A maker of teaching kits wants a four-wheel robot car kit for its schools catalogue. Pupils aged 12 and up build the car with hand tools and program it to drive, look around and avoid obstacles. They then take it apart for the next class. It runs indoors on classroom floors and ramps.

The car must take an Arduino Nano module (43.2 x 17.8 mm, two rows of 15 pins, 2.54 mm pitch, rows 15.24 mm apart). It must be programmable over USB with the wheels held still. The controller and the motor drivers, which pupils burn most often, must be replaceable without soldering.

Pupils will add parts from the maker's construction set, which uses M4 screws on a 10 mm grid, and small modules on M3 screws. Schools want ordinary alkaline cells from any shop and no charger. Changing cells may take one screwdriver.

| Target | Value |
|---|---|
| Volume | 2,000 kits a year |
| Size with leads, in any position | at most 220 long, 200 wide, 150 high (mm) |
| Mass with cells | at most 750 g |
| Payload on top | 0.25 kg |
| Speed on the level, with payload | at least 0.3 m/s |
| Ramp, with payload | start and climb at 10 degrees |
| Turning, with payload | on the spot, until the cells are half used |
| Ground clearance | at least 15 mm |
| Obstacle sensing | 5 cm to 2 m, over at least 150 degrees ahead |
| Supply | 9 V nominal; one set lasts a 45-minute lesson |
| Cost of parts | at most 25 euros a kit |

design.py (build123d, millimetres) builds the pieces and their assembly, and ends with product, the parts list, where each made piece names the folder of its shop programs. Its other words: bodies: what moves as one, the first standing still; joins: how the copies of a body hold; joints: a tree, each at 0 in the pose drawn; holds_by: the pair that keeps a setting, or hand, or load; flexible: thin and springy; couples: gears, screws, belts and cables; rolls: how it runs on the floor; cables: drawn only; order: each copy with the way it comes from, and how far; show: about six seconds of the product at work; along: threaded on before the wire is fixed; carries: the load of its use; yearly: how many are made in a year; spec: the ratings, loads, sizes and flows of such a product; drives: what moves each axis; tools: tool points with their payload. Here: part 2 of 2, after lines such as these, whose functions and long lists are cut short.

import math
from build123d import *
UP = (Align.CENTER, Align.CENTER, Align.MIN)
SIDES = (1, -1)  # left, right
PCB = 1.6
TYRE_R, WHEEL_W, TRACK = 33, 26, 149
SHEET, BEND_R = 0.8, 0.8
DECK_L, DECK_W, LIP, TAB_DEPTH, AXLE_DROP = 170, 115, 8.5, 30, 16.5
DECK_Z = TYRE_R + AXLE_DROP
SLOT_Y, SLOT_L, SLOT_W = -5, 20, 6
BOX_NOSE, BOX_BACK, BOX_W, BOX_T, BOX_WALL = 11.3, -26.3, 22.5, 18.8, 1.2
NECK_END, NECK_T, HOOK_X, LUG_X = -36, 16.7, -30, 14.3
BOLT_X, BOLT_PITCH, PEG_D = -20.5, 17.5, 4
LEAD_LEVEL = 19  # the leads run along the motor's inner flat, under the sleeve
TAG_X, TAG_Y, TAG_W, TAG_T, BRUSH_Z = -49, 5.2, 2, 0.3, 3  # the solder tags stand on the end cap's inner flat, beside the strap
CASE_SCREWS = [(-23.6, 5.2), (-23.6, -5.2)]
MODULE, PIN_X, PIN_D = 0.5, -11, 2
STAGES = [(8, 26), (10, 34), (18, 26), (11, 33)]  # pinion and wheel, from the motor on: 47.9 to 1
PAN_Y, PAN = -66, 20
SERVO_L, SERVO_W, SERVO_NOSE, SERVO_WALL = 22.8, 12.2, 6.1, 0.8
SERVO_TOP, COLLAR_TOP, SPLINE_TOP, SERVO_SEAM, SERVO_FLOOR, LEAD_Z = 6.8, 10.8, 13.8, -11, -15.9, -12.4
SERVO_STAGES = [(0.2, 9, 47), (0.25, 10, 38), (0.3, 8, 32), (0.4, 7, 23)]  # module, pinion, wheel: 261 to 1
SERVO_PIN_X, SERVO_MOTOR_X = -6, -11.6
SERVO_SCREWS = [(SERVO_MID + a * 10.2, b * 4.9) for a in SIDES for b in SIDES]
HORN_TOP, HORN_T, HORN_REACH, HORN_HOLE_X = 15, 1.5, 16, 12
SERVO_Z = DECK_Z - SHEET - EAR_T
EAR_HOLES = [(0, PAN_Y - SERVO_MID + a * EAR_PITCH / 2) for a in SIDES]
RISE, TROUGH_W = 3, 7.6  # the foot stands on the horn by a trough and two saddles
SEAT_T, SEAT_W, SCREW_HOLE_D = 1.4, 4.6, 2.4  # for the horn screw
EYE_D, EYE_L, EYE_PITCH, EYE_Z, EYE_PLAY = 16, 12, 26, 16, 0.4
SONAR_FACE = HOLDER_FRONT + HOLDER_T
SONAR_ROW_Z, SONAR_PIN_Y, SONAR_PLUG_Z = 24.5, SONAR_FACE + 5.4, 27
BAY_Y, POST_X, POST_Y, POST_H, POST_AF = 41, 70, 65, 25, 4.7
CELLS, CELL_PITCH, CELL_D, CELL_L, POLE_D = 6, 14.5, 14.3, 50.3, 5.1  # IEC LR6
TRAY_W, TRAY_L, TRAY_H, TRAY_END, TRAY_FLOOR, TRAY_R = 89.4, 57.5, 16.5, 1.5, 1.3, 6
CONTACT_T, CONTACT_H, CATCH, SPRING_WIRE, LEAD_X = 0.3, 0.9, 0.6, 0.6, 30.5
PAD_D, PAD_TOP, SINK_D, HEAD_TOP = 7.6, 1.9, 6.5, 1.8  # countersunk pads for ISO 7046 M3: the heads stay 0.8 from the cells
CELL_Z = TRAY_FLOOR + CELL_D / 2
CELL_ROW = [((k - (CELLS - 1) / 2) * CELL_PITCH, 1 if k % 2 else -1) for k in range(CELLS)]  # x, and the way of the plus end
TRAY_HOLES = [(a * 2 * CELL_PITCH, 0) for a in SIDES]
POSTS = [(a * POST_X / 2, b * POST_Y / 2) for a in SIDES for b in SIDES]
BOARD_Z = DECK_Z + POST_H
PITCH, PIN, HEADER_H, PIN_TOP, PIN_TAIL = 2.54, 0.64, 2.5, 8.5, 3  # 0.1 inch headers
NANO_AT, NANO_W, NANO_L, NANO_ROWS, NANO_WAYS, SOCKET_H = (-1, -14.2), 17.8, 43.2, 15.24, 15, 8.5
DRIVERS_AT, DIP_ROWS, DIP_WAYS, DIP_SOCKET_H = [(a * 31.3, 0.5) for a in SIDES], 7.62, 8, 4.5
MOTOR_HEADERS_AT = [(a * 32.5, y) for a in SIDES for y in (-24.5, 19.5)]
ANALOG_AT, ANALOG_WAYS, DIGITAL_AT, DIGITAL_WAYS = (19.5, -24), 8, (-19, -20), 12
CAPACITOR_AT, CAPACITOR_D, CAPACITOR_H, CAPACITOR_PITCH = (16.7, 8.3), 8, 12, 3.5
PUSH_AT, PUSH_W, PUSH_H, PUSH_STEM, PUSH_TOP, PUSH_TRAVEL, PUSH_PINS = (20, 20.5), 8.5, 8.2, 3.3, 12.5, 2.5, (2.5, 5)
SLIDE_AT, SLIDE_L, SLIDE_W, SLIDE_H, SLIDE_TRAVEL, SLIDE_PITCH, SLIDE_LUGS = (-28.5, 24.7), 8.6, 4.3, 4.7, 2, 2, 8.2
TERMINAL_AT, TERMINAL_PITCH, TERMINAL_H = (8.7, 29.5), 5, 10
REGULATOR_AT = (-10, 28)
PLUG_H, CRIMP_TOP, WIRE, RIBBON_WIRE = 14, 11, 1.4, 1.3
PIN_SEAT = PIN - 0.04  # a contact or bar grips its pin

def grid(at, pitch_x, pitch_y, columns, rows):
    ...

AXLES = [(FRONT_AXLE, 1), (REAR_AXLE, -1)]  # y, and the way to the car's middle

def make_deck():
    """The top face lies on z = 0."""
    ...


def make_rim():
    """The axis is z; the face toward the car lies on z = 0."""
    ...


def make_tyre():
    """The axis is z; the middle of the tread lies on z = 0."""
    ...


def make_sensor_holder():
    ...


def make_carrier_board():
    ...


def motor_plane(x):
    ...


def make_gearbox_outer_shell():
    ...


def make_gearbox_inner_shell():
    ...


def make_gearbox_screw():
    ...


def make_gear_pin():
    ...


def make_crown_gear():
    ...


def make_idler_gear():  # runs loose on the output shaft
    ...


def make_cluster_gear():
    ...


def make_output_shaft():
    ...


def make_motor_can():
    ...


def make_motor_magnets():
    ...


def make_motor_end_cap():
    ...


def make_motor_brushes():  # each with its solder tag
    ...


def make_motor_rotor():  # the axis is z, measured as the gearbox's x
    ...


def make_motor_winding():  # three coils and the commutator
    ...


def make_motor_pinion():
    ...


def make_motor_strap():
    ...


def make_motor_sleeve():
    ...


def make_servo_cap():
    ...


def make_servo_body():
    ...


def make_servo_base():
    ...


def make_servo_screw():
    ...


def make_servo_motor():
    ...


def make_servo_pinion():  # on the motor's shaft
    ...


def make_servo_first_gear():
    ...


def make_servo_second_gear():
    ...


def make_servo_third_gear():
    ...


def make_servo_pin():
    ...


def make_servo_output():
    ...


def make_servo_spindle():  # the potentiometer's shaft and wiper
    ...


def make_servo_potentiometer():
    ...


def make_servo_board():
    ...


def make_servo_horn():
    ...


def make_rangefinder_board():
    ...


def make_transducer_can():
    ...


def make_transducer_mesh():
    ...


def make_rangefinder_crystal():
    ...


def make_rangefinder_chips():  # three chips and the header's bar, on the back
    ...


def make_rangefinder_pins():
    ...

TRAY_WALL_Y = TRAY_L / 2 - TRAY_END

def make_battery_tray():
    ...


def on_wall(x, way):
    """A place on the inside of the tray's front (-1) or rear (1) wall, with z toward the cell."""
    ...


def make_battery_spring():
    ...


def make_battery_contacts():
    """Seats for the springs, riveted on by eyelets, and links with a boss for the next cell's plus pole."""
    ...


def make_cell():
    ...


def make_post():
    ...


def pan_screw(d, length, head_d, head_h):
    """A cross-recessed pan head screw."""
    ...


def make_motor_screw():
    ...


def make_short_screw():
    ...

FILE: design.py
def make_small_screw():
    return pan_screw(2, 6, 4, 1.6)


def make_tray_screw():  # ISO 7046 M3 x 6, countersunk and cross-recessed
    with BuildPart() as screw:
        with BuildSketch(Plane.XZ):
            Polygon((0, 0), (0, -6), (1.2, -6), (1.5, -5.7), (1.5, -1.65), (2.75, -0.4), (2.75, 0), align=None)
        revolve(axis=Axis.Z)
        with BuildSketch(Plane.XZ, Plane.YZ):
            Polygon((-0.45, -1.7), (0.45, -1.7), (1.5, 0), (-1.5, 0), align=None)
        extrude(amount=0.35, both=True, mode=Mode.SUBTRACT)
    return screw.part


def hexagon_nut(d, across, height):
    with BuildPart() as nut:
        Cylinder(0.58 * across, height, align=UP)
        chamfer(nut.edges().filter_by(GeomType.CIRCLE), height / 6)
        with BuildSketch():
            RegularPolygon(across / 2, 6, major_radius=False)
            Circle(d / 2, mode=Mode.SUBTRACT)
        extrude(amount=height, mode=Mode.INTERSECT)
    return nut.part


def make_nut():
    return hexagon_nut(3, 5.5, 2.4)


def make_small_nut():
    return hexagon_nut(2, 4, 1.6)


def make_lock_nut():  # with a nylon insert, since the motors shake
    with BuildPart() as nut:
        add(make_nut())
        with Locations((0, 0, 2.4)):
            Cylinder(2.6, 1.6, align=UP)
            fillet(nut.edges().sort_by(Axis.Z)[-1], 0.5)
            Cylinder(1.5, 1.6, align=UP, mode=Mode.SUBTRACT)
    return nut.part


# ---------------------------------------------------------------- parts on the carrier (bought); z = 0 is the board's top

def header_bar(columns, rows):
    with BuildPart() as bar:
        with BuildSketch():
            Rectangle(columns * PITCH, rows * PITCH)
            with GridLocations(PITCH, PITCH, columns, rows):
                Rectangle(PIN_SEAT, PIN_SEAT, mode=Mode.SUBTRACT)
        extrude(amount=HEADER_H)
    return bar.part


def make_header_pin():
    with BuildPart() as pin:
        with Locations((0, 0, -PIN_TAIL)):
            Box(PIN, PIN, PIN_TAIL + PIN_TOP, align=UP)
        chamfer(pin.faces().sort_by(Axis.Z)[-1].edges(), 0.15)
    return pin.part


def make_analog_header():
    return header_bar(3, ANALOG_WAYS)


def make_digital_header():
    return header_bar(3, DIGITAL_WAYS)


def make_motor_header():
    return header_bar(2, 1)


def make_module_socket():
    with BuildPart() as socket:
        Box(PITCH, NANO_WAYS * PITCH + 0.4, SOCKET_H, align=UP)
        with GridLocations(0, PITCH, 1, NANO_WAYS):
            with Locations((0, 0, SOCKET_H - 6.5)):
                Box(PIN_SEAT, PIN_SEAT, 6.5, align=UP, mode=Mode.SUBTRACT)
            with Locations((0, 0, -PIN_TAIL)):
                Box(0.4, PIN, PIN_TAIL, align=UP)
    return socket.part


NANO_Z = SOCKET_H + HEADER_H
NANO_TOP = NANO_Z + PCB
NANO_ICSP = (0, NANO_L / 2 - 2.6)


def make_nano_board():
    with BuildPart() as board:
        with BuildSketch(Plane.XY.offset(NANO_Z)):
            Rectangle(NANO_W, NANO_L)
            with GridLocations(NANO_ROWS, PITCH, 2, NANO_WAYS):
                Circle(0.5, mode=Mode.SUBTRACT)
            with GridLocations(NANO_ROWS, NANO_L - PITCH, 2, 2):
                Circle(0.8, mode=Mode.SUBTRACT)
        extrude(amount=PCB)
    return board.part


def make_nano_chips():
    with BuildPart() as chips:
        with Locations((0, 0, SOCKET_H)), GridLocations(NANO_ROWS, 0, 2, 1):
            add(header_bar(1, NANO_WAYS))
        with Locations((*NANO_ICSP, NANO_TOP)):
            add(header_bar(3, 2))
        with Locations(Location((0, -5.5, NANO_TOP), (0, 0, 45))):
            Box(7, 7, 1.1, align=UP)  # the ATmega328P
        with Locations((0, -9, NANO_Z - 1.6), (0, 12, NANO_Z - 1.6)):
            Box(4, 8, 1.6, align=UP)  # USB bridge and regulator
    return chips.part


def make_nano_metal():
    """Header pins with their solder, the controller's legs, the mini-USB socket, the reset button and the lamps."""
    with BuildPart() as metal:
        with GridLocations(NANO_ROWS, PITCH, 2, NANO_WAYS):
            with Locations((0, 0, SOCKET_H - 6)):
                Box(PIN, PIN, NANO_TOP + 7.2 - SOCKET_H, align=UP)
            with Locations((0, 0, NANO_TOP)):
                Cone(0.9, 0.5, 0.8, align=UP)
        with Locations((*NANO_ICSP, NANO_TOP)), GridLocations(PITCH, PITCH, 3, 2):
            Box(PIN, PIN, PIN_TOP, align=UP)
        with Locations((0, -5.5, NANO_TOP)), PolarLocations(4, 4, start_angle=45), GridLocations(0, 0.8, 1, 8):
            Box(1, 0.4, 0.6, align=UP)
        for wall, mode in ((0, Mode.ADD), (0.35, Mode.SUBTRACT)):
            with BuildSketch(Plane.XZ.offset(NANO_L / 2 + 1)), Locations((0, NANO_TOP)):
                Polygon(*[(a * (x - wall), z + (wall if z < 2 else -wall)) for a in SIDES for x, z in ((3.2, 0), (3.85, 1.6), (3.85, 3.9))[::a]], align=None)
            extrude(amount=-9 + 6 * wall, mode=mode)
        with Locations((0, 4.5, NANO_TOP)):
            Box(6, 3.5, 1.6, align=UP)
            Box(2.6, 1.4, 2.4, align=UP)
        with Locations((0, 10.5, NANO_TOP)), GridLocations(2.4, 3.2, 4, 2):
            Box(1.2, 2, 0.7, align=UP)
    return metal.part


def make_driver_socket():
    with BuildPart() as socket:
        Box(DIP_ROWS + PITCH, DIP_WAYS * PITCH, DIP_SOCKET_H, align=UP)
        with Locations((0, 0, DIP_SOCKET_H - 1.2)):
            Box(4.6, DIP_WAYS * PITCH, 1.2, align=UP, mode=Mode.SUBTRACT)
        with GridLocations(DIP_ROWS, PITCH, 2, DIP_WAYS):
            with Locations((0, 0, 1)):
                Box(0.26, 0.5, DIP_SOCKET_H, align=UP, mode=Mode.SUBTRACT)
            with Locations((0, 0, -PIN_TAIL)):
                Box(0.3, 0.6, PIN_TAIL, align=UP)
    return socket.part


def make_driver_chip():
    with BuildPart() as chip:
        with Locations((0, 0, DIP_SOCKET_H + 0.5)):
            Box(6.4, 19.6, 3.4, align=UP)
        chamfer(chip.faces().sort_by(Axis.Z)[-1].edges(), 0.3)
        with Locations((0, 9.8, DIP_SOCKET_H + 3.9)):
            Cylinder(0.9, 1.6, mode=Mode.SUBTRACT)  # marks pin 1
    return chip.part


def make_driver_legs():
    with BuildPart() as legs:
        with GridLocations(DIP_ROWS, PITCH, 2, DIP_WAYS), Locations((0, 0, 1.3)):
            Box(0.3, 0.5, DIP_SOCKET_H, align=UP)
            with Locations((0, 0, DIP_SOCKET_H - 1.3)):
                Box(0.3, 1.4, 2.4, align=UP)
        with Locations((0, 0, DIP_SOCKET_H + 2.1)), GridLocations(DIP_ROWS / 2 + 3.2, PITCH, 2, DIP_WAYS):
            Box(DIP_ROWS / 2 - 3.2, 1.4, 0.3, align=UP)
    return legs.part


def make_capacitor():
    with BuildPart() as capacitor:
        Cylinder(CAPACITOR_D / 2, CAPACITOR_H, align=UP)
        fillet(capacitor.edges().filter_by(GeomType.CIRCLE), 0.5)
        with Locations((0, 0, 2)):
            Torus(CAPACITOR_D / 2 + 0.3, 0.7, mode=Mode.SUBTRACT)
        with Locations((0, 0, CAPACITOR_H)):
            Hole(CAPACITOR_D / 2 - 1.2, 0.6)
        with Locations((0, 0, -PIN_TAIL)), GridLocations(CAPACITOR_PITCH, 0, 2, 1):
            Cylinder(0.3, PIN_TAIL, align=UP)
    return capacitor.part


def make_capacitor_vent():
    with BuildPart() as vent:
        with Locations((0, 0, CAPACITOR_H - 0.6)):
            Cylinder(CAPACITOR_D / 2 - 1.2, 0.4, align=UP)
        with Locations((0, 0, CAPACITOR_H - 0.2)), PolarLocations(0, 2, angular_range=180):
            Box(4.6, 0.3, 0.2, mode=Mode.SUBTRACT)
    return vent.part


def make_regulator():  # TO-263
    with BuildPart() as regulator:
        with Locations((-0.4, 0, 0)):
            Box(9, 10, 4.5, align=UP)
        chamfer(regulator.faces().sort_by(Axis.Z)[-1].edges(), 0.4)
    return regulator.part


def make_regulator_leg():
    with BuildPart() as leg:
        with BuildSketch(Plane.XZ):
            Polygon((4.1, 2.3), (5.9, 2.3), (6.9, 0), (9.4, 0), (9.4, 0.5), (7.2, 0.5), (6.2, 2.8), (4.1, 2.8), align=None)
        extrude(amount=0.45, both=True)
    return leg.part


def make_regulator_tab():
    with BuildPart() as tab:
        with Locations((-5.5, 0, 0)):
            Box(1.2, 9.6, 1.3, align=UP)
        with Locations((4.85, 0, 2.3)):
            Box(1.5, 1.2, 0.5, align=UP)  # its own leg, cropped short
    return tab.part


def make_terminal_housing():
    with BuildPart() as housing:
        with BuildSketch(Plane.YZ):
            Polygon((-3.6, 0), (4, 0), (4, 6.4), (2.6, TERMINAL_H), (-2.6, TERMINAL_H), (-3.6, 6.4), align=None)
        extrude(amount=TERMINAL_PITCH, both=True)
        with GridLocations(TERMINAL_PITCH, 0, 2, 1):
            with Locations((0, 4, 1.2)):
                Box(3.8, 6.4, 5.2, align=(Align.CENTER, Align.MAX, Align.MIN), mode=Mode.SUBTRACT)
            with Locations((0, 0, 6)):
                Cylinder(1.9, TERMINAL_H, align=UP, mode=Mode.SUBTRACT)
            Cylinder(0.5, 4, mode=Mode.SUBTRACT)
    return housing.part


def make_terminal_clamps():
    with BuildPart() as clamps:
        with GridLocations(TERMINAL_PITCH, 0, 2, 1):
            with Locations((0, 0, 1.2)):
                Box(3.8, 4.8, 5.2, align=UP)
            with Locations((0, 0, 2)):
                Box(2.4, 6, 3.2, align=UP, mode=Mode.SUBTRACT)  # the wire's way
            with Locations((0, 0, 3.4)):
                Cylinder(1.1, 3, align=UP)  # the screw, down on the wire
            with Locations((0, 0, 6.4)):
                Cylinder(1.8, 1.8, align=UP)
            with Locations((0, 0, 8.2)):
                Box(4, 0.6, 1.6, mode=Mode.SUBTRACT)
            with Locations((0, 0, -PIN_TAIL)):
                Cylinder(0.5, PIN_TAIL + 1.2, align=UP)
    return clamps.part


def make_power_switch_base():
    with BuildPart() as base:
        Box(PUSH_W, PUSH_W, PUSH_H / 2, align=UP)
        with Locations((0, 0, -PIN_TAIL)), GridLocations(*PUSH_PINS, 3, 2):
            Box(0.6, 0.3, PIN_TAIL, align=UP)
    return base.part


def make_power_switch():
    with BuildPart() as cover:
        with Locations((0, 0, PUSH_H / 2)):
            Box(PUSH_W, PUSH_W, PUSH_H / 2, align=UP)
            chamfer(cover.faces().sort_by(Axis.Z)[-1].edges(), 0.3)
            Box(PUSH_STEM + 0.2, PUSH_STEM + 0.2, PUSH_H, align=UP, mode=Mode.SUBTRACT)
            Box(PUSH_STEM + 1.2, PUSH_STEM + 1.2, PUSH_TRAVEL + 1, align=UP, mode=Mode.SUBTRACT)
        with Locations((0, 0, PUSH_H / 2 + 1)), GridLocations(PUSH_W, 0, 2, 1):
            Box(0.8, 3, 2, mode=Mode.SUBTRACT)  # where it snaps on its base
    return cover.part


def make_power_switch_stem():
    with BuildPart() as stem:
        with Locations((0, 0, PUSH_H / 2 + PUSH_TRAVEL)):
            Box(PUSH_STEM + 1, PUSH_STEM + 1, 1, align=UP)
            Box(PUSH_STEM, PUSH_STEM, PUSH_TOP - PUSH_H / 2 - PUSH_TRAVEL, align=UP)
        chamfer(stem.faces().sort_by(Axis.Z)[-1].edges(), 0.4)
    return stem.part


def make_motor_switch():
    with BuildPart() as body:
        Box(SLIDE_L, SLIDE_W, SLIDE_H, align=UP)
        with Locations((0, 0, SLIDE_H - 2)):
            Box(4 + SLIDE_TRAVEL, 3.2, 1.6, align=UP, mode=Mode.SUBTRACT)
            Box(2.2 + SLIDE_TRAVEL, 2.2, 2, align=UP, mode=Mode.SUBTRACT)
        with Locations((0, 0, -PIN_TAIL)):
            with GridLocations(SLIDE_PITCH, 0, 3, 1):
                Box(0.5, 0.3, PIN_TAIL, align=UP)
            with GridLocations(SLIDE_LUGS, 0, 2, 1):
                Box(0.4, 1.2, PIN_TAIL, align=UP)
    return body.part


def make_motor_switch_knob():
    with BuildPart() as knob:
        with Locations((0, 0, SLIDE_H - 1.95)):
            Box(4, 3.1, 1.5, align=UP)
            Box(2, 2, 6, align=UP)
        chamfer(knob.faces().sort_by(Axis.Z)[-1].edges(), 0.2)
    return knob.part


def plug_housing(ways):
    with BuildPart() as plug:
        Box(ways * PITCH - 0.06, PITCH - 0.06, PLUG_H, align=UP)
        with GridLocations(PITCH, 0, ways, 1):
            Cone(0.9, 0.5, 0.6, align=UP, mode=Mode.SUBTRACT)
            with Locations((0, 0, 0.6)):
                Box(1.7, 1.7, PLUG_H, align=UP, mode=Mode.SUBTRACT)
            with Locations((0, -PITCH / 2, 4.6)):
                Box(1.3, 1, 1.6, mode=Mode.SUBTRACT)  # the latch's window
    return plug.part


def make_plug_contact():
    with BuildPart() as contact:
        with Locations((0, 0, 0.6)):
            Box(1.7, 1.7, CRIMP_TOP - 0.6, align=UP)
            Box(PIN_SEAT, PIN_SEAT, 6.5, align=UP, mode=Mode.SUBTRACT)
    return contact.part


def make_single_plug():
    return plug_housing(1)


def make_motor_plug():
    return plug_housing(2)


def make_servo_plug():
    return plug_housing(3)


# ---------------------------------------------------------------- places

def mesh_ratio(stage):
    return -stage[-1] / stage[-2]


class Corner:
    """One wheel with its gear motor. spoke: the angle of a spoke, from the car's rear toward its top."""

    def __init__(self, name, side, axle, spoke):
        y, way = axle
        self.name, self.side = name, side
        self.box = Plane((side * (DECK_W / 2 - SHEET), y, TYRE_R), x_dir=(0, -way, 0), z_dir=(-side, 0, 0)).location
        turn = -side * (spoke + (180 if way > 0 else 0))
        self.output = self.box * Rot(0, 0, turn)
        self.rim = self.output * Pos(0, 0, DECK_W / 2 - SHEET - (TRACK - WHEEL_W) / 2) * Rot(180, 0, 0)
        turns = [turn := turn * mesh_ratio(stage) for stage in STAGES[::-1]]
        self.pin = self.box * Pos(PIN_X, 0, 0)
        self.cluster, self.idler, self.crown = self.pin * Rot(0, 0, turns[0]), self.box * Rot(0, 0, turns[1]), self.pin * Rot(0, 0, turns[2])
        self.rotor = self.box * motor_plane(0).location * Rot(0, 0, turns[3])
        self.bolts = [self.box * Pos(BOLT_X, a * BOLT_PITCH / 2, 0) for a in SIDES]


CORNERS = [Corner("front left", 1, AXLES[0], 58), Corner("rear left", 1, AXLES[1], 96), Corner("front right", -1, AXLES[0], 20), Corner("rear right", -1, AXLES[1], 50)]
FLIP = Rot(180, 0, 0)
SERVO = Location((0, PAN_Y, SERVO_Z), (0, 0, -90))
SERVO_TURNS = [PAN * math.prod(map(mesh_ratio, SERVO_STAGES[k:])) for k in range(4)]  # pinion, first, second and third gear
SERVO_AXES = [SERVO * Pos(x, 0, 0) for x in (SERVO_MOTOR_X, SERVO_PIN_X, 0, SERVO_PIN_X)]
OUTPUT = SERVO * Rot(0, 0, PAN)
HEAD = Location((0, PAN_Y, SERVO_Z + HORN_TOP + RISE), (0, 0, PAN))
EYES = [HEAD * Location((a * EYE_PITCH / 2, SONAR_FACE, EYE_Z), (90, 0, 0)) for a in SIDES]
BAY = Pos(0, BAY_Y, DECK_Z)


def on_board(at, z=0.0):
    return Pos(at[0], BAY_Y + at[1], BOARD_Z + PCB + z)


def digital_pin(column, row):
    """The place of a pin in HEADER_PINS. Columns: 0 ground, 1 supply, 2 signal. Rows: D13 at the front to D2."""
    return column * DIGITAL_WAYS + row


HEADERS = {"Digital header-1": grid(DIGITAL_AT, PITCH, PITCH, 3, DIGITAL_WAYS), "Analog header-1": grid(ANALOG_AT, PITCH, PITCH, 3, ANALOG_WAYS),
           **{f"Motor header-{n}": grid(at, PITCH, 0, 2, 1) for n, at in enumerate(MOTOR_HEADERS_AT, 1)}}
HEADER_PINS = [at for pins in HEADERS.values() for at in pins]
RIBBON_PINS = [digital_pin(*way) for way in ((0, 1), (2, 2), (2, 1), (1, 1))]  # ground, echo, trigger, supply
SERVO_PINS = [digital_pin(column, 4) for column in range(3)]
PLUGGED_PINS = [*RIBBON_PINS, *SERVO_PINS, *range(3 * (DIGITAL_WAYS + ANALOG_WAYS), len(HEADER_PINS))]
SONAR_PLUGS = [HEAD * Pos(x, SONAR_PIN_Y, SONAR_PLUG_Z) for x, _ in grid((0, 0), PITCH, 0, 4, 1)]
RIBBON_PLUGS = [on_board(HEADER_PINS[k], HEADER_H) for k in RIBBON_PINS]
SERVO_PLUG = on_board(HEADER_PINS[SERVO_PINS[1]], HEADER_H)
MOTOR_PLUGS = [on_board(at, HEADER_H) for at in MOTOR_HEADERS_AT]

if __name__ == "__main__":
    rim, tyre, nut, short_screw, motor_screw, post, cell = make_rim(), make_tyre(), make_nut(), make_short_screw(), make_motor_screw(), make_post(), make_cell()

    def copies(piece, places):
        return [place * piece for place in places]

    boxes, rotors = [c.box for c in CORNERS], [c.rotor for c in CORNERS]
    drivers, motor_headers = [on_board(at) for at in DRIVERS_AT], [on_board(at) for at in MOTOR_HEADERS_AT]
    assembly = Compound(children=[
        Pos(0, 0, DECK_Z) * make_deck(),  # Deck-1
        *copies(rim, [c.rim for c in CORNERS]),  # Rim
        *copies(tyre, [c.rim * Pos(0, 0, WHEEL_W / 2) for c in CORNERS]),  # Tyre
        *copies(make_gearbox_outer_shell(), boxes),  # Gearbox outer shell
        *copies(make_gearbox_inner_shell(), boxes),  # Gearbox inner shell
        *copies(make_gearbox_screw(), [box * Pos(x, y, BOX_T / 2 + 3) for box in boxes for x, y in CASE_SCREWS]),  # Gearbox screw
        *copies(make_gear_pin(), [c.pin for c in CORNERS]),  # Gear pin
        *copies(make_crown_gear(), [c.crown for c in CORNERS]),  # Crown gear
        *copies(make_idler_gear(), [c.idler for c in CORNERS]),  # Idler gear
        *copies(make_cluster_gear(), [c.cluster for c in CORNERS]),  # Cluster gear
        *copies(make_output_shaft(), [c.output for c in CORNERS]),  # Output shaft
        *copies(make_motor_can(), boxes),  # Motor can
        *copies(make_motor_magnets(), boxes),  # Motor magnets
        *copies(make_motor_end_cap(), boxes),  # Motor end cap
        *copies(make_motor_brushes(), boxes),  # Motor brushes
        *copies(make_motor_rotor(), rotors),  # Motor rotor
        *copies(make_motor_winding(), rotors),  # Motor winding
        *copies(make_motor_pinion(), rotors),  # Motor pinion
        *copies(make_motor_strap(), boxes),  # Motor strap
        *copies(make_motor_sleeve(), boxes),  # Motor sleeve
        *copies(motor_screw, [bolt * Pos(0, 0, -SHEET) * FLIP for c in CORNERS for bolt in c.bolts]),  # Motor screw
        *copies(make_lock_nut(), [bolt * Pos(0, 0, BOX_T) for c in CORNERS for bolt in c.bolts]),  # Lock nut
        SERVO * make_servo_cap(),  # Servo cap-1
        SERVO * make_servo_body(),  # Servo body-1
        SERVO * make_servo_base(),  # Servo base-1
        *copies(make_servo_screw(), [SERVO * Pos(x, y, SERVO_FLOOR) * FLIP for x, y in SERVO_SCREWS]),  # Servo screw
        SERVO_AXES[0] * make_servo_motor(),  # Servo motor-1
        SERVO_AXES[0] * Rot(0, 0, SERVO_TURNS[0]) * make_servo_pinion(),  # Servo pinion-1
        SERVO_AXES[1] * Rot(0, 0, SERVO_TURNS[1]) * make_servo_first_gear(),  # Servo first gear-1
        SERVO_AXES[2] * Rot(0, 0, SERVO_TURNS[2]) * make_servo_second_gear(),  # Servo second gear-1
        SERVO_AXES[3] * Rot(0, 0, SERVO_TURNS[3]) * make_servo_third_gear(),  # Servo third gear-1
        SERVO_AXES[1] * make_servo_pin(),  # Servo pin-1
        OUTPUT * make_servo_output(),  # Servo output-1
        OUTPUT * make_servo_spindle(),  # Servo spindle-1
        SERVO * make_servo_potentiometer(),  # Servo potentiometer-1
        SERVO * make_servo_board(),  # Servo board-1
        *copies(make_small_screw(), [Pos(x, y, DECK_Z) for x, y in EAR_HOLES] + [HEAD * Pos(0, 0, SEAT_T - RISE)]),  # Small screw
        *copies(make_small_nut(), [Pos(x, y, SERVO_Z) * FLIP for x, y in EAR_HOLES]),  # Small nut
        HEAD * Pos(0, 0, -HORN_TOP - RISE) * make_servo_horn(),  # Servo horn-1
        HEAD * make_sensor_holder(),  # Sensor holder-1
        HEAD * make_rangefinder_board(),  # Rangefinder board-1
        *copies(make_transducer_can(), EYES),  # Transducer can
        *copies(make_transducer_mesh(), EYES),  # Transducer mesh
        HEAD * make_rangefinder_crystal(),  # Rangefinder crystal-1
        HEAD * make_rangefinder_chips(),  # Rangefinder chips-1
        HEAD * make_rangefinder_pins(),  # Rangefinder pins-1
        BAY * make_battery_tray(),  # Battery tray-1
        BAY * make_battery_contacts(),  # Battery contacts-1
        *copies(make_battery_spring(), [BAY * on_wall(x, -way) * Pos(0, 0, CONTACT_T) for x, way in CELL_ROW]),  # Battery spring
        *copies(cell, [BAY * Location((x, way * (TRAY_WALL_Y - CONTACT_H - CELL_L), CELL_Z), (-90 * way, 0, 0)) for x, way in CELL_ROW]),  # Cell
        *copies(make_tray_screw(), [BAY * Pos(x, y, HEAD_TOP) for x, y in TRAY_HOLES]),  # Tray screw
        *copies(nut, [BAY * Pos(x, y, -SHEET) * FLIP for x, y in TRAY_HOLES]),  # Nut
        *copies(post, [BAY * Pos(x, y, 0) for x, y in POSTS]),  # Post
        *copies(short_screw, [BAY * Pos(x, y, -SHEET) * FLIP for x, y in POSTS]),  # Short screw
        *copies(short_screw, [on_board(at) for at in POSTS]),  # Short screw
        on_board((0, 0), -PCB) * make_carrier_board(),  # Carrier board-1
        *copies(make_module_socket(), [on_board(at) for at in grid(NANO_AT, NANO_ROWS, 0, 2, 1)]),  # Module socket
        on_board(NANO_AT) * make_nano_board(),  # Nano board-1
        on_board(NANO_AT) * make_nano_chips(),  # Nano chips-1
        on_board(NANO_AT) * make_nano_metal(),  # Nano metal-1
        *copies(make_driver_socket(), drivers),  # Driver socket
        *copies(make_driver_chip(), drivers),  # Driver chip
        *copies(make_driver_legs(), drivers),  # Driver legs
        on_board(ANALOG_AT) * make_analog_header(),  # Analog header-1
        on_board(DIGITAL_AT) * make_digital_header(),  # Digital header-1
        *copies(make_motor_header(), motor_headers),  # Motor header
        *copies(make_header_pin(), map(on_board, HEADER_PINS)),  # Header pin
        on_board(CAPACITOR_AT) * make_capacitor(),  # Capacitor-1
        on_board(CAPACITOR_AT) * make_capacitor_vent(),  # Capacitor vent-1
        on_board(REGULATOR_AT) * make_regulator(),  # Regulator-1
        on_board(REGULATOR_AT) * make_regulator_tab(),  # Regulator tab-1
        *copies(make_regulator_leg(), map(on_board, grid(REGULATOR_AT, 0, 2 * PITCH, 1, 2))),  # Regulator leg
        on_board(TERMINAL_AT) * make_terminal_housing(),  # Terminal housing-1
        on_board(TERMINAL_AT) * make_terminal_clamps(),  # Terminal clamps-1
        on_board(PUSH_AT) * make_power_switch_base(),  # Power switch base-1
        on_board(PUSH_AT) * make_power_switch(),  # Power switch-1
        on_board(PUSH_AT) * make_power_switch_stem(),  # Power switch stem-1
        on_board(SLIDE_AT) * make_motor_switch(),  # Motor switch-1
        on_board(SLIDE_AT) * Pos(SLIDE_TRAVEL / 2, 0, 0) * make_motor_switch_knob(),  # Motor switch knob-1
        *copies(make_single_plug(), SONAR_PLUGS + RIBBON_PLUGS),  # Single plug
        *copies(make_motor_plug(), MOTOR_PLUGS),  # Motor plug
        SERVO_PLUG * make_servo_plug(),  # Servo plug-1
        *copies(make_plug_contact(), SONAR_PLUGS + [on_board(HEADER_PINS[k], HEADER_H) for k in PLUGGED_PINS]),  # Plug contact
    ])


# ---------------------------------------------------------------- wiring

def loom(d, finishes, route, on_head=0):
    """Wires side by side. route: points on the middle line, each with the step from one wire to the next and, where it is held, its direction."""
    cables = []
    for k, finish in enumerate(finishes):
        points = [Vector(at) + Vector(across) * (k - (len(finishes) - 1) / 2) for at, across, *_ in route]
        legs = [(b - a).normalized() for a, b in zip(points, points[1:])]
        free = [legs[0], legs[0], *[(a + b).normalized() for a, b in zip(legs[1:-1], legs[2:])][:-1], legs[-1], legs[-1]]
        ways = [stop[2] if len(stop) > 2 else way for stop, way in zip(route, free)]
        cables.append({"d": d, "finish": finish, "through": [["head" if i < on_head else "chassis", list(p), list(w)] for i, (p, w) in enumerate(zip(points, ways))]})
    return cables


def out_of(plug):
    """The two points by which a wire leaves its crimp and its housing."""
    return [(plug * Pos(0, 0, z)).position for z in (CRIMP_TOP, PLUG_H + 0.5)]


def motor_leads(corner, plug, route):
    """From the plug through the slot, round to the sleeve's mouth, and under it to the tags. All four motors are wired alike: red on the tag at +y."""
    along, inward, apart = corner.box.x_axis.direction, corner.box.z_axis.direction, corner.box.y_axis.direction * -2 * TAG_Y
    held = [(NECK_END + 1, LEAD_LEVEL + 13, apart * 0.4, along), (NECK_END + 7.5, LEAD_LEVEL + 6.5, apart * 0.7, -inward), (NECK_END + 1, LEAD_LEVEL, apart, -along),
            (TAG_X + TAG_T / 2, LEAD_LEVEL, apart, -along)]
    return loom(WIRE, ["red pvc", "black pvc"], [*[(p, (PITCH, 0, 0)) for p in out_of(plug)], *route,
                                                 *[((corner.box * Pos(x, 0, z)).position, across, way) for x, z, across, way in held]])


SLOT_Z = DECK_Z - SHEET / 2
MOTOR_ROUTES = [
    [((34, 12.3, 99), (1.8, 0.6, 0)), ((38.3, 4, 95), (1.6, 0, 0)), ((37, 0, 79), (1.5, 0, -0.4)), ((30.6, -2, 66.4), (1.2, 0, -1)), ((21.5, -4, 57.3), (0.8, -0.6, -1.3)),
     ((11.5, SLOT_Y, 54), (0, -1.5, -0.4)), ((7, SLOT_Y, SLOT_Z), (0, -1.5, 0)), ((9, -2, 41), (0.4, -1.2, -1)), ((17, -1, 35.5), (0, -0.4, -1.8))],
    [((29.5, 59.2, 99), (1.6, 0, 1.2)), ((22, 55, 104), (0.5, 0, 1.6)), ((12, 46, 109), (0.4, 0, 1.6)), ((-1, 33, 113.5), (0, 0, 1.6)), ((-15, 21, 111), (-0.6, 0.4, 1.5)),
     ((-26, 11, 102), (-1.3, 0.6, 0.8)), ((-29.5, 2, 90.5), (-1.6, 0, 0)), ((-29, -3, 74.7), (-1.6, 0, 0)), ((-22, -6, 61), (-1, -0.8, -1)), ((-9.5, -6, 55), (0, -1.6, 0)),
     ((-3.5, SLOT_Y, SLOT_Z), (0, -1.5, 0)), ((-2, -3, 39), (0.6, -1.5, 0)), ((6, 5, 33), (1.2, -0.8, 1)), ((18, 14, 32.5), (0.4, 0, 2))],
    [((-34, 12.3, 99), (1.8, -0.6, 0)), ((-37.5, 4, 95), (1.6, 0, 0)), ((-35.5, 0.5, 76.2), (1.6, 0, 0)), ((-32, -0.5, 66), (1.4, 0, 0.8)), ((-21, -2.5, 57), (0.8, -0.8, 1.2)),
     ((-11.5, -4, 54), (0, -1.5, 0.3)), ((-7, SLOT_Y, SLOT_Z), (0, -1.5, 0)), ((-9, -2, 41), (0, -1.6, 0)), ((-17, -1, 35.5), (0, -1, 1.6))],
    [((-31.5, 56, 104), (1.8, -1, -0.8)), ((-26.5, 41, 117), (1.5, 0, -2.5)), ((-15, 20, 119.5), (1.5, 1.5, -2.5)), ((-3, 1, 99), (2.6, 0, 0)), ((0.8, -2, 67), (3.4, 0, 0)),
     ((0, -3.5, 55), (2, 0, 0)), ((0, -3.5, SLOT_Z), (1.5, 0, 0)), ((-0.5, 1, 43.5), (1.5, 0.3, 0)), ((-8, 8, 41), (0.5, 1.4, -0.6)), ((-19, 15, 36), (0, 0.4, -2))],
]
SERVO_ROUTE = [
    ((-14, 17, 101), (1.3, 0, -0.6)), ((-2.4, 14, 110), (0, -0.6, -1.3)), ((7.4, 10, 111), (-0.4, -0.6, -1.2)), ((17.4, 5, 107), (-0.9, -0.6, -0.9)), ((27, 0, 96.4), (-1.2, -0.6, -0.4)),
    ((32, -2.5, 84.4), (-1.2, -0.7, 0)), ((31, -4, 76), (-0.8, -1.1, 0.3)), ((24, -5, 66), (0, -1.4, 0)), ((15, -5.5, 59.5), (0, -1.4, 0)), ((7, SLOT_Y, 55.5), (0, -1.4, 0)),
    ((3.5, SLOT_Y, SLOT_Z), (0, -1.4, 0)), ((2.5, -10, 40), (0.8, -0.6, 1)), ((1.5, -28, 31.5), (0.4, 0, 1.35)), ((-1, -49, 26.5), (0, 0, 1.4)), ((-9, -62, 25.5), (0, 0, 1.4)),
    ((-18, -70, 26.5), (0, 0, 1.4)), ((-18, -78, 29), (0, 0, 1.4)), ((-10, -81.5, 31), (0, -0.3, 1.35)), ((-2.8, -79, 33.2), (0.7, -0.6, 1)),
    *[((SERVO * Pos(x, 0, LEAD_Z)).position, (RIBBON_WIRE, 0, 0)) for x in (SERVO_NOSE + 0.5, 3.2)],
]

RIBBON_ROUTE = [
    ((-4, -68, 112.5), (1.3, 0.4, 1.1)), ((-15, -68, 116.5), (0.5, 0.7, 1.2)), ((-31, -66, 115.5), (0.2, 1, 1)), ((-44, -62, 115), (0.8, 0.6, 1)), ((-47, -51, 117.5), (1, 0, 1)),
    ((-42, -35, 121), (1.1, -0.4, 0.8)), ((-34, -16, 122), (1.3, -0.5, 0.2)), ((-26, 0, 120), (1.3, -0.5, 0)), ((-21, 7, 113), (1.5, -0.3, 0)),
]
RIBBON_COLOURS = ["#17a3a0 pvc", "#1c5fe0 pvc", "#8a4f8f pvc", "grey pvc"]
RIBBON_FANS = [(-21.5, 8.5, 102), (-17.5, 11.8, 102), (-16.8, 9.2, 102), (-18.6, 7, 102)]


def ribbon_wire(k):
    arch = [Vector(at) + Vector(across) * (k - 1.5) for at, across in RIBBON_ROUTE]
    points = [*out_of(SONAR_PLUGS[k]), *arch, RIBBON_FANS[k], *out_of(RIBBON_PLUGS[k])[::-1]]
    return loom(RIBBON_WIRE, [RIBBON_COLOURS[k]], [(p, (0, 0, 0)) for p in points], on_head=2)


def battery_lead(finish, side, route):
    pole = (TERMINAL_AT[0] - side * TERMINAL_PITCH / 2, TERMINAL_AT[1])
    start = [(BAY * Pos(side * LEAD_X, y, CELL_Z)).position for y in (TRAY_WALL_Y, TRAY_L / 2 + 1)]
    end = [(on_board(pole, 2.7) * Pos(0, y, 0)).position for y in (5, -1.5)]
    return loom(WIRE, [finish], [(p, (0, 0, 0)) for p in (*start, *route, *end)])


# ---------------------------------------------------------------- product

def names(piece, count, first=1):
    return [f"{piece}-{n}" for n in range(first, first + count)]


def unit(name, *parts):
    return {piece: {"bought": name, "material": material, "finish": finish, "grams": grams, **dict(*more)} for piece, material, finish, grams, *more in parts}


def tapped(d, pitch, *spans):
    return {"threads": [{"male": False, "d": d, "pitch": pitch, "from": start, "to": end} for start, end in spans]}


def hinge(name, moves, place, **more):
    return {"name": name, "type": "hinge", "on": "chassis", "moves": moves, "at": list(place.position), "axis": list(place.z_axis.direction), **more}


def put(copies, way, travel):
    return {"put": copies, "from": list(way), "travel": travel}


YELLOW, BLUE, WHITE, BLACK, TIN = "#ffd21e plastic", "#1a2cc8 plastic", "white plastic", "black plastic", "nickel"
ABOVE, BELOW = (0, 0, 1), (0, 0, -1)
GEAR_MOTOR = unit(
    "TT gearbox motor 1:48, 3-6 V, 200 rpm, 1 A stalled, double shaft",
    ("Gearbox outer shell", "ABS", "#e8d530 plastic", 3.4), ("Gearbox inner shell", "ABS", "#e8d530 plastic", 3), ("Gearbox screw", "steel", "zinc steel", 0.3),
    ("Gear pin", "steel", "steel", 0.4), ("Crown gear", "acetal", WHITE, 0.4), ("Idler gear", "acetal", WHITE, 0.8), ("Cluster gear", "acetal", WHITE, 0.5),
    ("Output shaft", "acetal", WHITE, 1.7), ("Motor can", "steel", "zinc steel", 5.8), ("Motor magnets", "ferrite", "dark grey paint", 4.8),
    ("Motor end cap", "PA6", BLACK, 0.7), ("Motor brushes", "phosphor bronze", "brass", 0.1), ("Motor rotor", "steel", "steel", 4.8),
    ("Motor winding", "copper", "copper", 2), ("Motor pinion", "acetal", WHITE, 0.1), ("Motor strap", "PC", "clear", 0.3, {"flexible": True}))
MICRO_SERVO = unit(
    "SG90 hobby servo 9 g, 261:1 gearbox, 4.8-6 V, 0.127 N m stalled, 180 deg",
    ("Servo cap", "ABS", BLUE, 1), ("Servo body", "ABS", BLUE, 0.9), ("Servo base", "ABS", BLUE, 0.4), ("Servo screw", "steel", "zinc steel", 0.15), ("Servo motor", "steel", "zinc steel", 3.9),
    ("Servo pinion", "acetal", WHITE, 0.05), ("Servo first gear", "acetal", WHITE, 0.1), ("Servo second gear", "acetal", WHITE, 0.15), ("Servo third gear", "acetal", WHITE, 0.2),
    ("Servo pin", "steel", "steel", 0.1), ("Servo output", "acetal", WHITE, 0.35, tapped(2, 0.4, ([0, 0, SPLINE_TOP], [0, 0, SPLINE_TOP - 4]))),
    ("Servo spindle", "brass", "brass", 0.25), ("Servo potentiometer", "PA6", BLACK, 0.5), ("Servo board", "FR4", "green paint", 0.4))
RANGEFINDER = unit(
    "HC-SR04 ultrasonic rangefinder module, 5 V, 15 mA, 2-400 cm",
    ("Rangefinder board", "FR4", "#1b2a5c paint", 2.8), ("Transducer can", "aluminium", "aluminium", 2), ("Transducer mesh", "PA6", BLACK, 0.2),
    ("Rangefinder crystal", "steel", TIN, 0.5), ("Rangefinder chips", "epoxy", BLACK, 0.5), ("Rangefinder pins", "brass", TIN, 0.3))
NANO = unit("Arduino Nano v3 module, 5 V", ("Nano board", "FR4", "#1d4fa8 paint", 2.6), ("Nano chips", "epoxy", BLACK, 1.4), ("Nano metal", "brass", TIN, 3))
SOLDERED = [  # what goes onto the carrier in one step; the first of each is soldered
    *[[name] for name in names("Module socket", 2) + names("Driver socket", 2)], [*names("Regulator leg", 2), "Regulator tab-1", "Regulator-1"],
    *[[*names("Header pin", len(pins), HEADER_PINS.index(pins[0]) + 1), bar] for bar, pins in HEADERS.items()], ["Motor switch-1", "Motor switch knob-1"],
    ["Power switch base-1", "Power switch-1", "Power switch stem-1"], ["Terminal clamps-1", "Terminal housing-1"], ["Capacitor-1", "Capacitor vent-1"]]
PLUGS = [*[[f"Single plug-{n}", f"Plug contact-{n}"] for n in range(1, 9)], ["Servo plug-1", *names("Plug contact", 3, 9)],
         *[[f"Motor plug-{n}", *names("Plug contact", 2, 10 + 2 * n)] for n in range(1, 5)]]
GEARS = [("cluster", "Cluster gear"), ("idler", "Idler gear"), ("crown", "Crown gear"), ("rotor", "Motor pinion")]  # from the wheel to the motor
SERVO_GEARS = ["Servo pinion", "Servo first gear", "Servo second gear", "Servo third gear"]
NUMBERED = list(enumerate(CORNERS, 1))


def parts_of(pieces, n=1, **counts):
    """The copies of the n-th unit; counts: pieces of which a unit has several, by their last word."""
    return [name for piece in pieces for count in [counts.get(piece.split()[-1], 1)] for name in names(piece, count, (n - 1) * count + 1)]


def drive_steps(n, corner):
    outward = Vector(corner.side, 0, 0)
    return [  # the leads are soldered on before the sleeve is shrunk over them
        {"group": f"{corner.name} drive", "steps": [{"put": parts_of(GEAR_MOTOR, n, screw=2)}, put([f"Motor sleeve-{n}"], -corner.box.x_axis.direction, 22)]},
        {"put": [f"@{corner.name} drive"], "path": [list(-outward * 12), [0, 0, -40]]},
        put(names("Motor screw", 2, 2 * n - 1), outward, 30), put(names("Lock nut", 2, 2 * n - 1), -outward, 8)]


def wheel_steps(n, corner):
    outward = (corner.side, 0, 0)
    return [{"group": f"{corner.name} wheel", "steps": [{"put": [f"Rim-{n}"]}, put([f"Tyre-{n}"], outward, 30)]}, put([f"@{corner.name} wheel"], outward, 15)]


product = {
    "name": "Four-wheel Arduino robot car kit",
    "yearly": 2000,
    "pieces": {
        "Deck": {"folder": "deck", "material": "steel DC01", "finish": "#ff7320 paint"},
        "Rim": {"folder": "rim", "material": "ABS", "finish": YELLOW},
        "Tyre": {"folder": "tyre", "material": "rubber NR", "finish": "black rubber"},
        "Sensor holder": {"folder": "sensor_holder", "material": "ABS", "finish": "#ffc61a plastic"},
        "Carrier board": {"folder": "carrier_board", "material": "FR4", "finish": "#b8102a plastic"},  # a red solder mask
        **GEAR_MOTOR, **MICRO_SERVO, **RANGEFINDER, **NANO,
        **unit("heat-shrink sleeve 25 x 20", ("Motor sleeve", "PVC", "#14988c plastic", 0.6, {"flexible": True})),
        **unit("two-armed horn for a 4.8 spline", ("Servo horn", "acetal", WHITE, 0.4)),
        **unit("battery holder 6 x AA, flat, sunk eyelets, countersunk holes, with leads, 9 V", ("Battery tray", "PP", BLACK, 11), ("Battery contacts", "brass", TIN, 2.5),
               ("Battery spring", "spring steel", TIN, 0.15, {"flexible": True})),
        **unit("hexagon post M3 x 25, female-female, 4.7 across flats, brass",
               ("Post", "brass", "brass", 3.1, tapped(3, 0.5, ([0, 0, 0], [0, 0, 8]), ([0, 0, POST_H], [0, 0, POST_H - 8])))),
        "Cell": {"bought": "CELL AA", "finish": "#1f6fe0 paint", "grams": 23},
        "Motor screw": {"bought": "ISO7045 M3x25"},
        "Short screw": {"bought": "ISO7045 M3x6", "finish": "brass"},  # steel with yellow zinc
        "Tray screw": {"bought": "countersunk cross-recessed screw ISO 7046 M3 x 6", "material": "steel", "finish": "zinc steel", "grams": 0.35,
                       "threads": [{"male": True, "d": 3, "pitch": 0.5, "from": [0, 0, -1.65], "to": [0, 0, -6]}]},
        "Small screw": {"bought": "ISO7045 M2x6"},
        "Small nut": {"bought": "ISO4032 M2"},
        "Lock nut": {"bought": "ISO10511 M3"},
        "Nut": {"bought": "ISO4032 M3"},
        **unit("pin socket 1x15, 2.54 mm pitch", ("Module socket", "PBT", BLACK, 1.3)),
        **unit("IC socket DIP-16", ("Driver socket", "PBT", BLACK, 0.9)),
        **unit("L293DNE motor driver, DIP-16, 2 bridges of 0.6 A, thermal shutdown", ("Driver chip", "epoxy", "#303234 plastic", 0.8), ("Driver legs", "copper", TIN, 0.25)),
        **unit("pin header, 2.54 mm pitch, 3 A, snapped to length", ("Digital header", "PBT", BLACK, 0.7), ("Analog header", "PBT", BLACK, 0.5),
               ("Motor header", "PBT", BLACK, 0.05), ("Header pin", "brass", TIN, 0.04)),
        **unit("electrolytic capacitor 470 uF 16 V, 8 x 12", ("Capacitor", "aluminium", "#1a2590 plastic", 0.9), ("Capacitor vent", "aluminium", "aluminium", 0.03)),
        **unit("LM1085-5.0 low-dropout regulator, 5 V 3 A, TO-263", ("Regulator", "epoxy", "#303234 plastic", 1.2), ("Regulator tab", "copper", TIN, 0.13),
               ("Regulator leg", "copper", TIN, 0.03)),
        **unit("screw terminal block, 2 poles, 5 mm pitch, 10 A", ("Terminal housing", "PA6", "#0f6cf0 plastic", 0.5), ("Terminal clamps", "brass", TIN, 1.3)),
        **unit("PCB latching push switch 8.5 x 8.5, self-locking, 50 V 0.5 A", ("Power switch base", "PBT", BLACK, 0.5), ("Power switch", "PBT", "#a9a6aa plastic", 0.3), ("Power switch stem", "acetal", WHITE, 0.1)),
        **unit("slide switch SPDT, 8.6 x 4.3, 30 V 0.3 A", ("Motor switch", "steel", TIN, 0.5), ("Motor switch knob", "PA6", BLACK, 0.05)),
        **unit("jumper plug with crimp contacts, 2.54 mm pitch, 3 A", ("Single plug", "PA6", BLACK, 0.06), ("Motor plug", "PA6", BLACK, 0.12),
               ("Servo plug", "PA6", BLACK, 0.18), ("Plug contact", "brass", TIN, 0.08)),
    },
    "bodies": {
        "chassis": ["Deck-1"],
        **{f"{c.name} wheel": [f"Rim-{n}", f"Tyre-{n}", f"Output shaft-{n}"] for n, c in NUMBERED},
        **{f"{c.name} {gear}": [f"{piece}-{n}"] for n, c in NUMBERED for gear, piece in GEARS[:-1]},
        **{f"{c.name} rotor": [f"Motor rotor-{n}", f"Motor winding-{n}", f"Motor pinion-{n}"] for n, c in NUMBERED},
        "head": ["Servo output-1", "Servo spindle-1", "Servo horn-1", "Sensor holder-1", "Small screw-3",
                 *parts_of(RANGEFINDER, can=2, mesh=2), *names("Single plug", 4), *names("Plug contact", 4)],
        **{piece.lower(): [f"{piece}-1"] for piece in SERVO_GEARS},
        "power button": ["Power switch stem-1"],
        "motor knob": ["Motor switch knob-1"],
    },
    "joins": [
        *[[f"Rim-{n}", f"Output shaft-{n}", "press"] for n, _ in NUMBERED],  # the ribs keep it on and the flats drive; the tyres are only stretched on
        *[[f"Motor sleeve-{n}", f"Motor can-{n}", "press"] for n, _ in NUMBERED],  # shrunk on with hot air
        ["Rangefinder board-1", "Sensor holder-1", "snap"],
        *[[can, "Sensor holder-1", "press"] for can in names("Transducer can", 2)],
        *[[parts[0], "Carrier board-1", "solder"] for parts in SOLDERED],
        # Sockets and plugs hold their pins by sprung contacts, and are pulled off by hand
        *[["Nano metal-1", socket, "press"] for socket in names("Module socket", 2)],
        *[[legs, socket, "press"] for legs, socket in zip(names("Driver legs", 2), names("Driver socket", 2))],
        *[[contact, "Rangefinder pins-1", "press"] for contact in names("Plug contact", 4)],
        *[[f"Plug contact-{n}", f"Header pin-{k + 1}", "press"] for n, k in enumerate(PLUGGED_PINS, 5)],
    ],
    "joints": [
        *[hinge(f"{c.name} wheel", f"{c.name} wheel", c.box) for c in CORNERS],
        hinge("pan", "head", SERVO, range=[-90 - PAN, 90 - PAN]),
        *[hinge(f"{c.name} {gear}", f"{c.name} {gear}", getattr(c, gear)) for c in CORNERS for gear, _ in GEARS],
        *[hinge(piece.lower(), piece.lower(), place) for piece, place in zip(SERVO_GEARS, SERVO_AXES)],
        {"name": "power switch", "type": "slide", "on": "chassis", "moves": "power button", "at": list(on_board(PUSH_AT, PUSH_H).position), "axis": [0, 0, -1],
         "range": [0, PUSH_TRAVEL], "holds_by": ["Power switch stem-1", "Power switch-1"]},  # a spring and a heart cam latch it 1.5 down
        {"name": "motor switch", "type": "slide", "on": "chassis", "moves": "motor knob", "at": list(on_board(SLIDE_AT, SLIDE_H).position), "axis": [-1, 0, 0],
         "range": [0, SLIDE_TRAVEL], "holds_by": ["Motor switch knob-1", "Motor switch-1"]},  # by a detent inside
    ],
    "couples": [
        *[{"follows": f"{c.name} {gear}", "drive": f"{c.name} {before}", "ratio": mesh_ratio(stage), "between": [f"{piece}-{n}", f"{mate}-{n}"]}
          for n, c in NUMBERED for (gear, piece), (before, mate), stage in zip(GEARS, [("wheel", "Output shaft"), *GEARS], STAGES[::-1])],
        *[{"follows": piece.lower(), "drive": before, "ratio": mesh_ratio(stage), "between": [f"{piece}-1", f"{mate}-1"]}
          for piece, (before, mate), stage in zip(SERVO_GEARS, [*[(g.lower(), g) for g in SERVO_GEARS[1:]], ("pan", "Servo output")], SERVO_STAGES)][::-1],
    ],
    # The wheels' peak is what a bridge's 0.6 A gives. A pivot turn on a floor that grips well takes 0.025 N m a wheel, and 0.035 with the payload.
    "drives": [
        *[{"joint": f"{c.name} wheel", "by": [f"Motor can-{n}", f"Motor rotor-{n}"], "rated": 0.02, "peak": 0.045, "speed": 1200} for n, c in NUMBERED],
        {"joint": "pan", "by": ["Servo motor-1", "Servo pinion-1"], "rated": 0.04, "peak": 0.127, "speed": 460},
    ],
    "rolls": {"along": [0, -1, 0], "wheels": [[f"{c.name} wheel", f"Tyre-{n}"] for n, c in NUMBERED]},  # it also turns, by running its sides unequally
    "tools": [{"on": "Deck-1", "at": [0, -25, DECK_Z], "payload_kg": 0.25}],
    "carries": [{"on": ["Deck-1"], "newtons": 2.5}],
    # Battery rail: six AA cells, 9 V behind 1.1 ohm; 1.25 A running, 1.9 to 2.3 A in a pivot turn, 3 A with motors and servo stalled. Red and black leads go to
    #   the screw terminal, then a resettable fuse (holds 2.6 A), a transistor that blocks swapped leads, and a 6.7 A one. The push switch carries only their gates.
    # Motor rails: one a side, each through its own resettable fuse to an L293D. The fuse holds 0.75 A, which is the chip's 1.9 W: running takes 0.5 A, a pivot
    #   1 A for a second or two. A side that stays blocked takes 1.3 A until its fuse or the chip's thermal shutdown cuts it off; the logic stays on.
    #   Each motor has a bridge of its own (0.6 A) and a red and black pair to the header at its corner, red toward -x on all four.
    #   Cells and bridges leave a motor 5.5 V running and 0.57 A with all four stalled; PWM of 85 % at most keeps a single blocked one at 0.6 A.
    #   Left side: D3 speed, D7 ahead, D4 back. Right side: D6 speed, D5 ahead, D2 back.
    # 5 V rail: LM1085, 3 A, in regulation down to 5.9 V, for the drivers' logic (50 mA), the servo (0.75 A stalled), the rangefinder (15 mA) and, through a
    #   diode that keeps USB power out of the rail, the Nano (40 mA). Fresh cells give 6.2 V with all motors stalled, half-used ones 6.05 V running.
    #   Where a start would pull the rail under 4.6 V, a voltage detector holds the drivers' enables low, so the motors give way and the logic runs on.
    # Pan servo: brown, red and orange lead to the D9 row of the digital header. Rangefinder: four jumpers, trigger on D12 and echo on D11.
    # Stopping: the slide switch holds both drivers' enables low, and the push switch turns the battery rail off. There are no brakes or encoders.
    "cables": [
        *[cable for corner, plug, route in zip(CORNERS, MOTOR_PLUGS, MOTOR_ROUTES) for cable in motor_leads(corner, plug, route)],
        *loom(RIBBON_WIRE - 0.1, ["#5a3426 pvc", "red pvc", "#ffa81e pvc"], [*[(p, (PITCH, 0, 0)) for p in out_of(SERVO_PLUG)], *SERVO_ROUTE]),
        *[cable for k in range(4) for cable in ribbon_wire(k)],
        *battery_lead("red pvc", 1, [(27, 79, 60), (17, 88, 67), (8, 93, 75), (1, 91, 82), (1, 85, 83), (4.7, 80, 80)]),
        *battery_lead("black pvc", -1, [(-30, 80, 63), (-26, 84, 73), (-18, 86, 76.5), (-4, 85, 77.5), (8, 82.5, 78.3)]),
    ],
    "order": [
        {"put": ["Deck-1"]},
        put(["Battery tray-1", "Battery contacts-1", *names("Battery spring", CELLS)], ABOVE, 20), put(names("Tray screw", 2), ABOVE, 25), put(names("Nut", 2), BELOW, 30),
        put(names("Post", 4), ABOVE, 20), put(names("Short screw", 4), BELOW, 35),
        *[step for n, c in NUMBERED for step in drive_steps(n, c)],
        put(parts_of(MICRO_SERVO, screw=4), BELOW, 45), put(names("Small screw", 2), ABOVE, 15), put(names("Small nut", 2), BELOW, 25),
        {"group": "carrier", "steps": [
            {"put": ["Carrier board-1"]}, *[put(parts, ABOVE, 15) for parts in SOLDERED],
            *[put([f"Driver chip-{n}", f"Driver legs-{n}"], ABOVE, 15) for n in (1, 2)], put(parts_of(NANO), ABOVE, 20)]},
        # The battery leads are clamped in the terminal before the cells go in, and stay there.
        # The cells lie under the carrier: to change them, its plugs and four screws come off, and it tips back on the battery leads.
        *[{"put": [cell], "path": [[0, -way * (CATCH + 0.1), 0], [0, 0, 30]]} for cell, (_, way) in zip(names("Cell", CELLS), CELL_ROW)],
        put(["@carrier"], ABOVE, 20), put(names("Short screw", 4, 5), ABOVE, 25),
        put(["Servo horn-1"], ABOVE, 10), put(["Sensor holder-1"], ABOVE, 10), put(["Small screw-3"], ABOVE, 30),
        put(parts_of(RANGEFINDER, can=2, mesh=2), HEAD.y_axis.direction, 20),
        *[put(parts, ABOVE, 20) for parts in PLUGS],
        *[step for n, c in NUMBERED for step in wheel_steps(n, c)],
    ],
    "show": [
        {"move": {"roll": 250, "pan": -PAN}, "seconds": 1.8},
        {"move": {"pan": 60 - PAN}, "seconds": 0.7},
        {"move": {"pan": -60 - PAN}, "seconds": 1.2},
        {"move": {"pan": -PAN}, "seconds": 0.6},
        {"move": {"roll": 0, "pan": 0}, "seconds": 1.8},
    ],
    "spec": {"size": [None, TRACK + WHEEL_W, None], "volts": 9,
             "grams": 650},
}
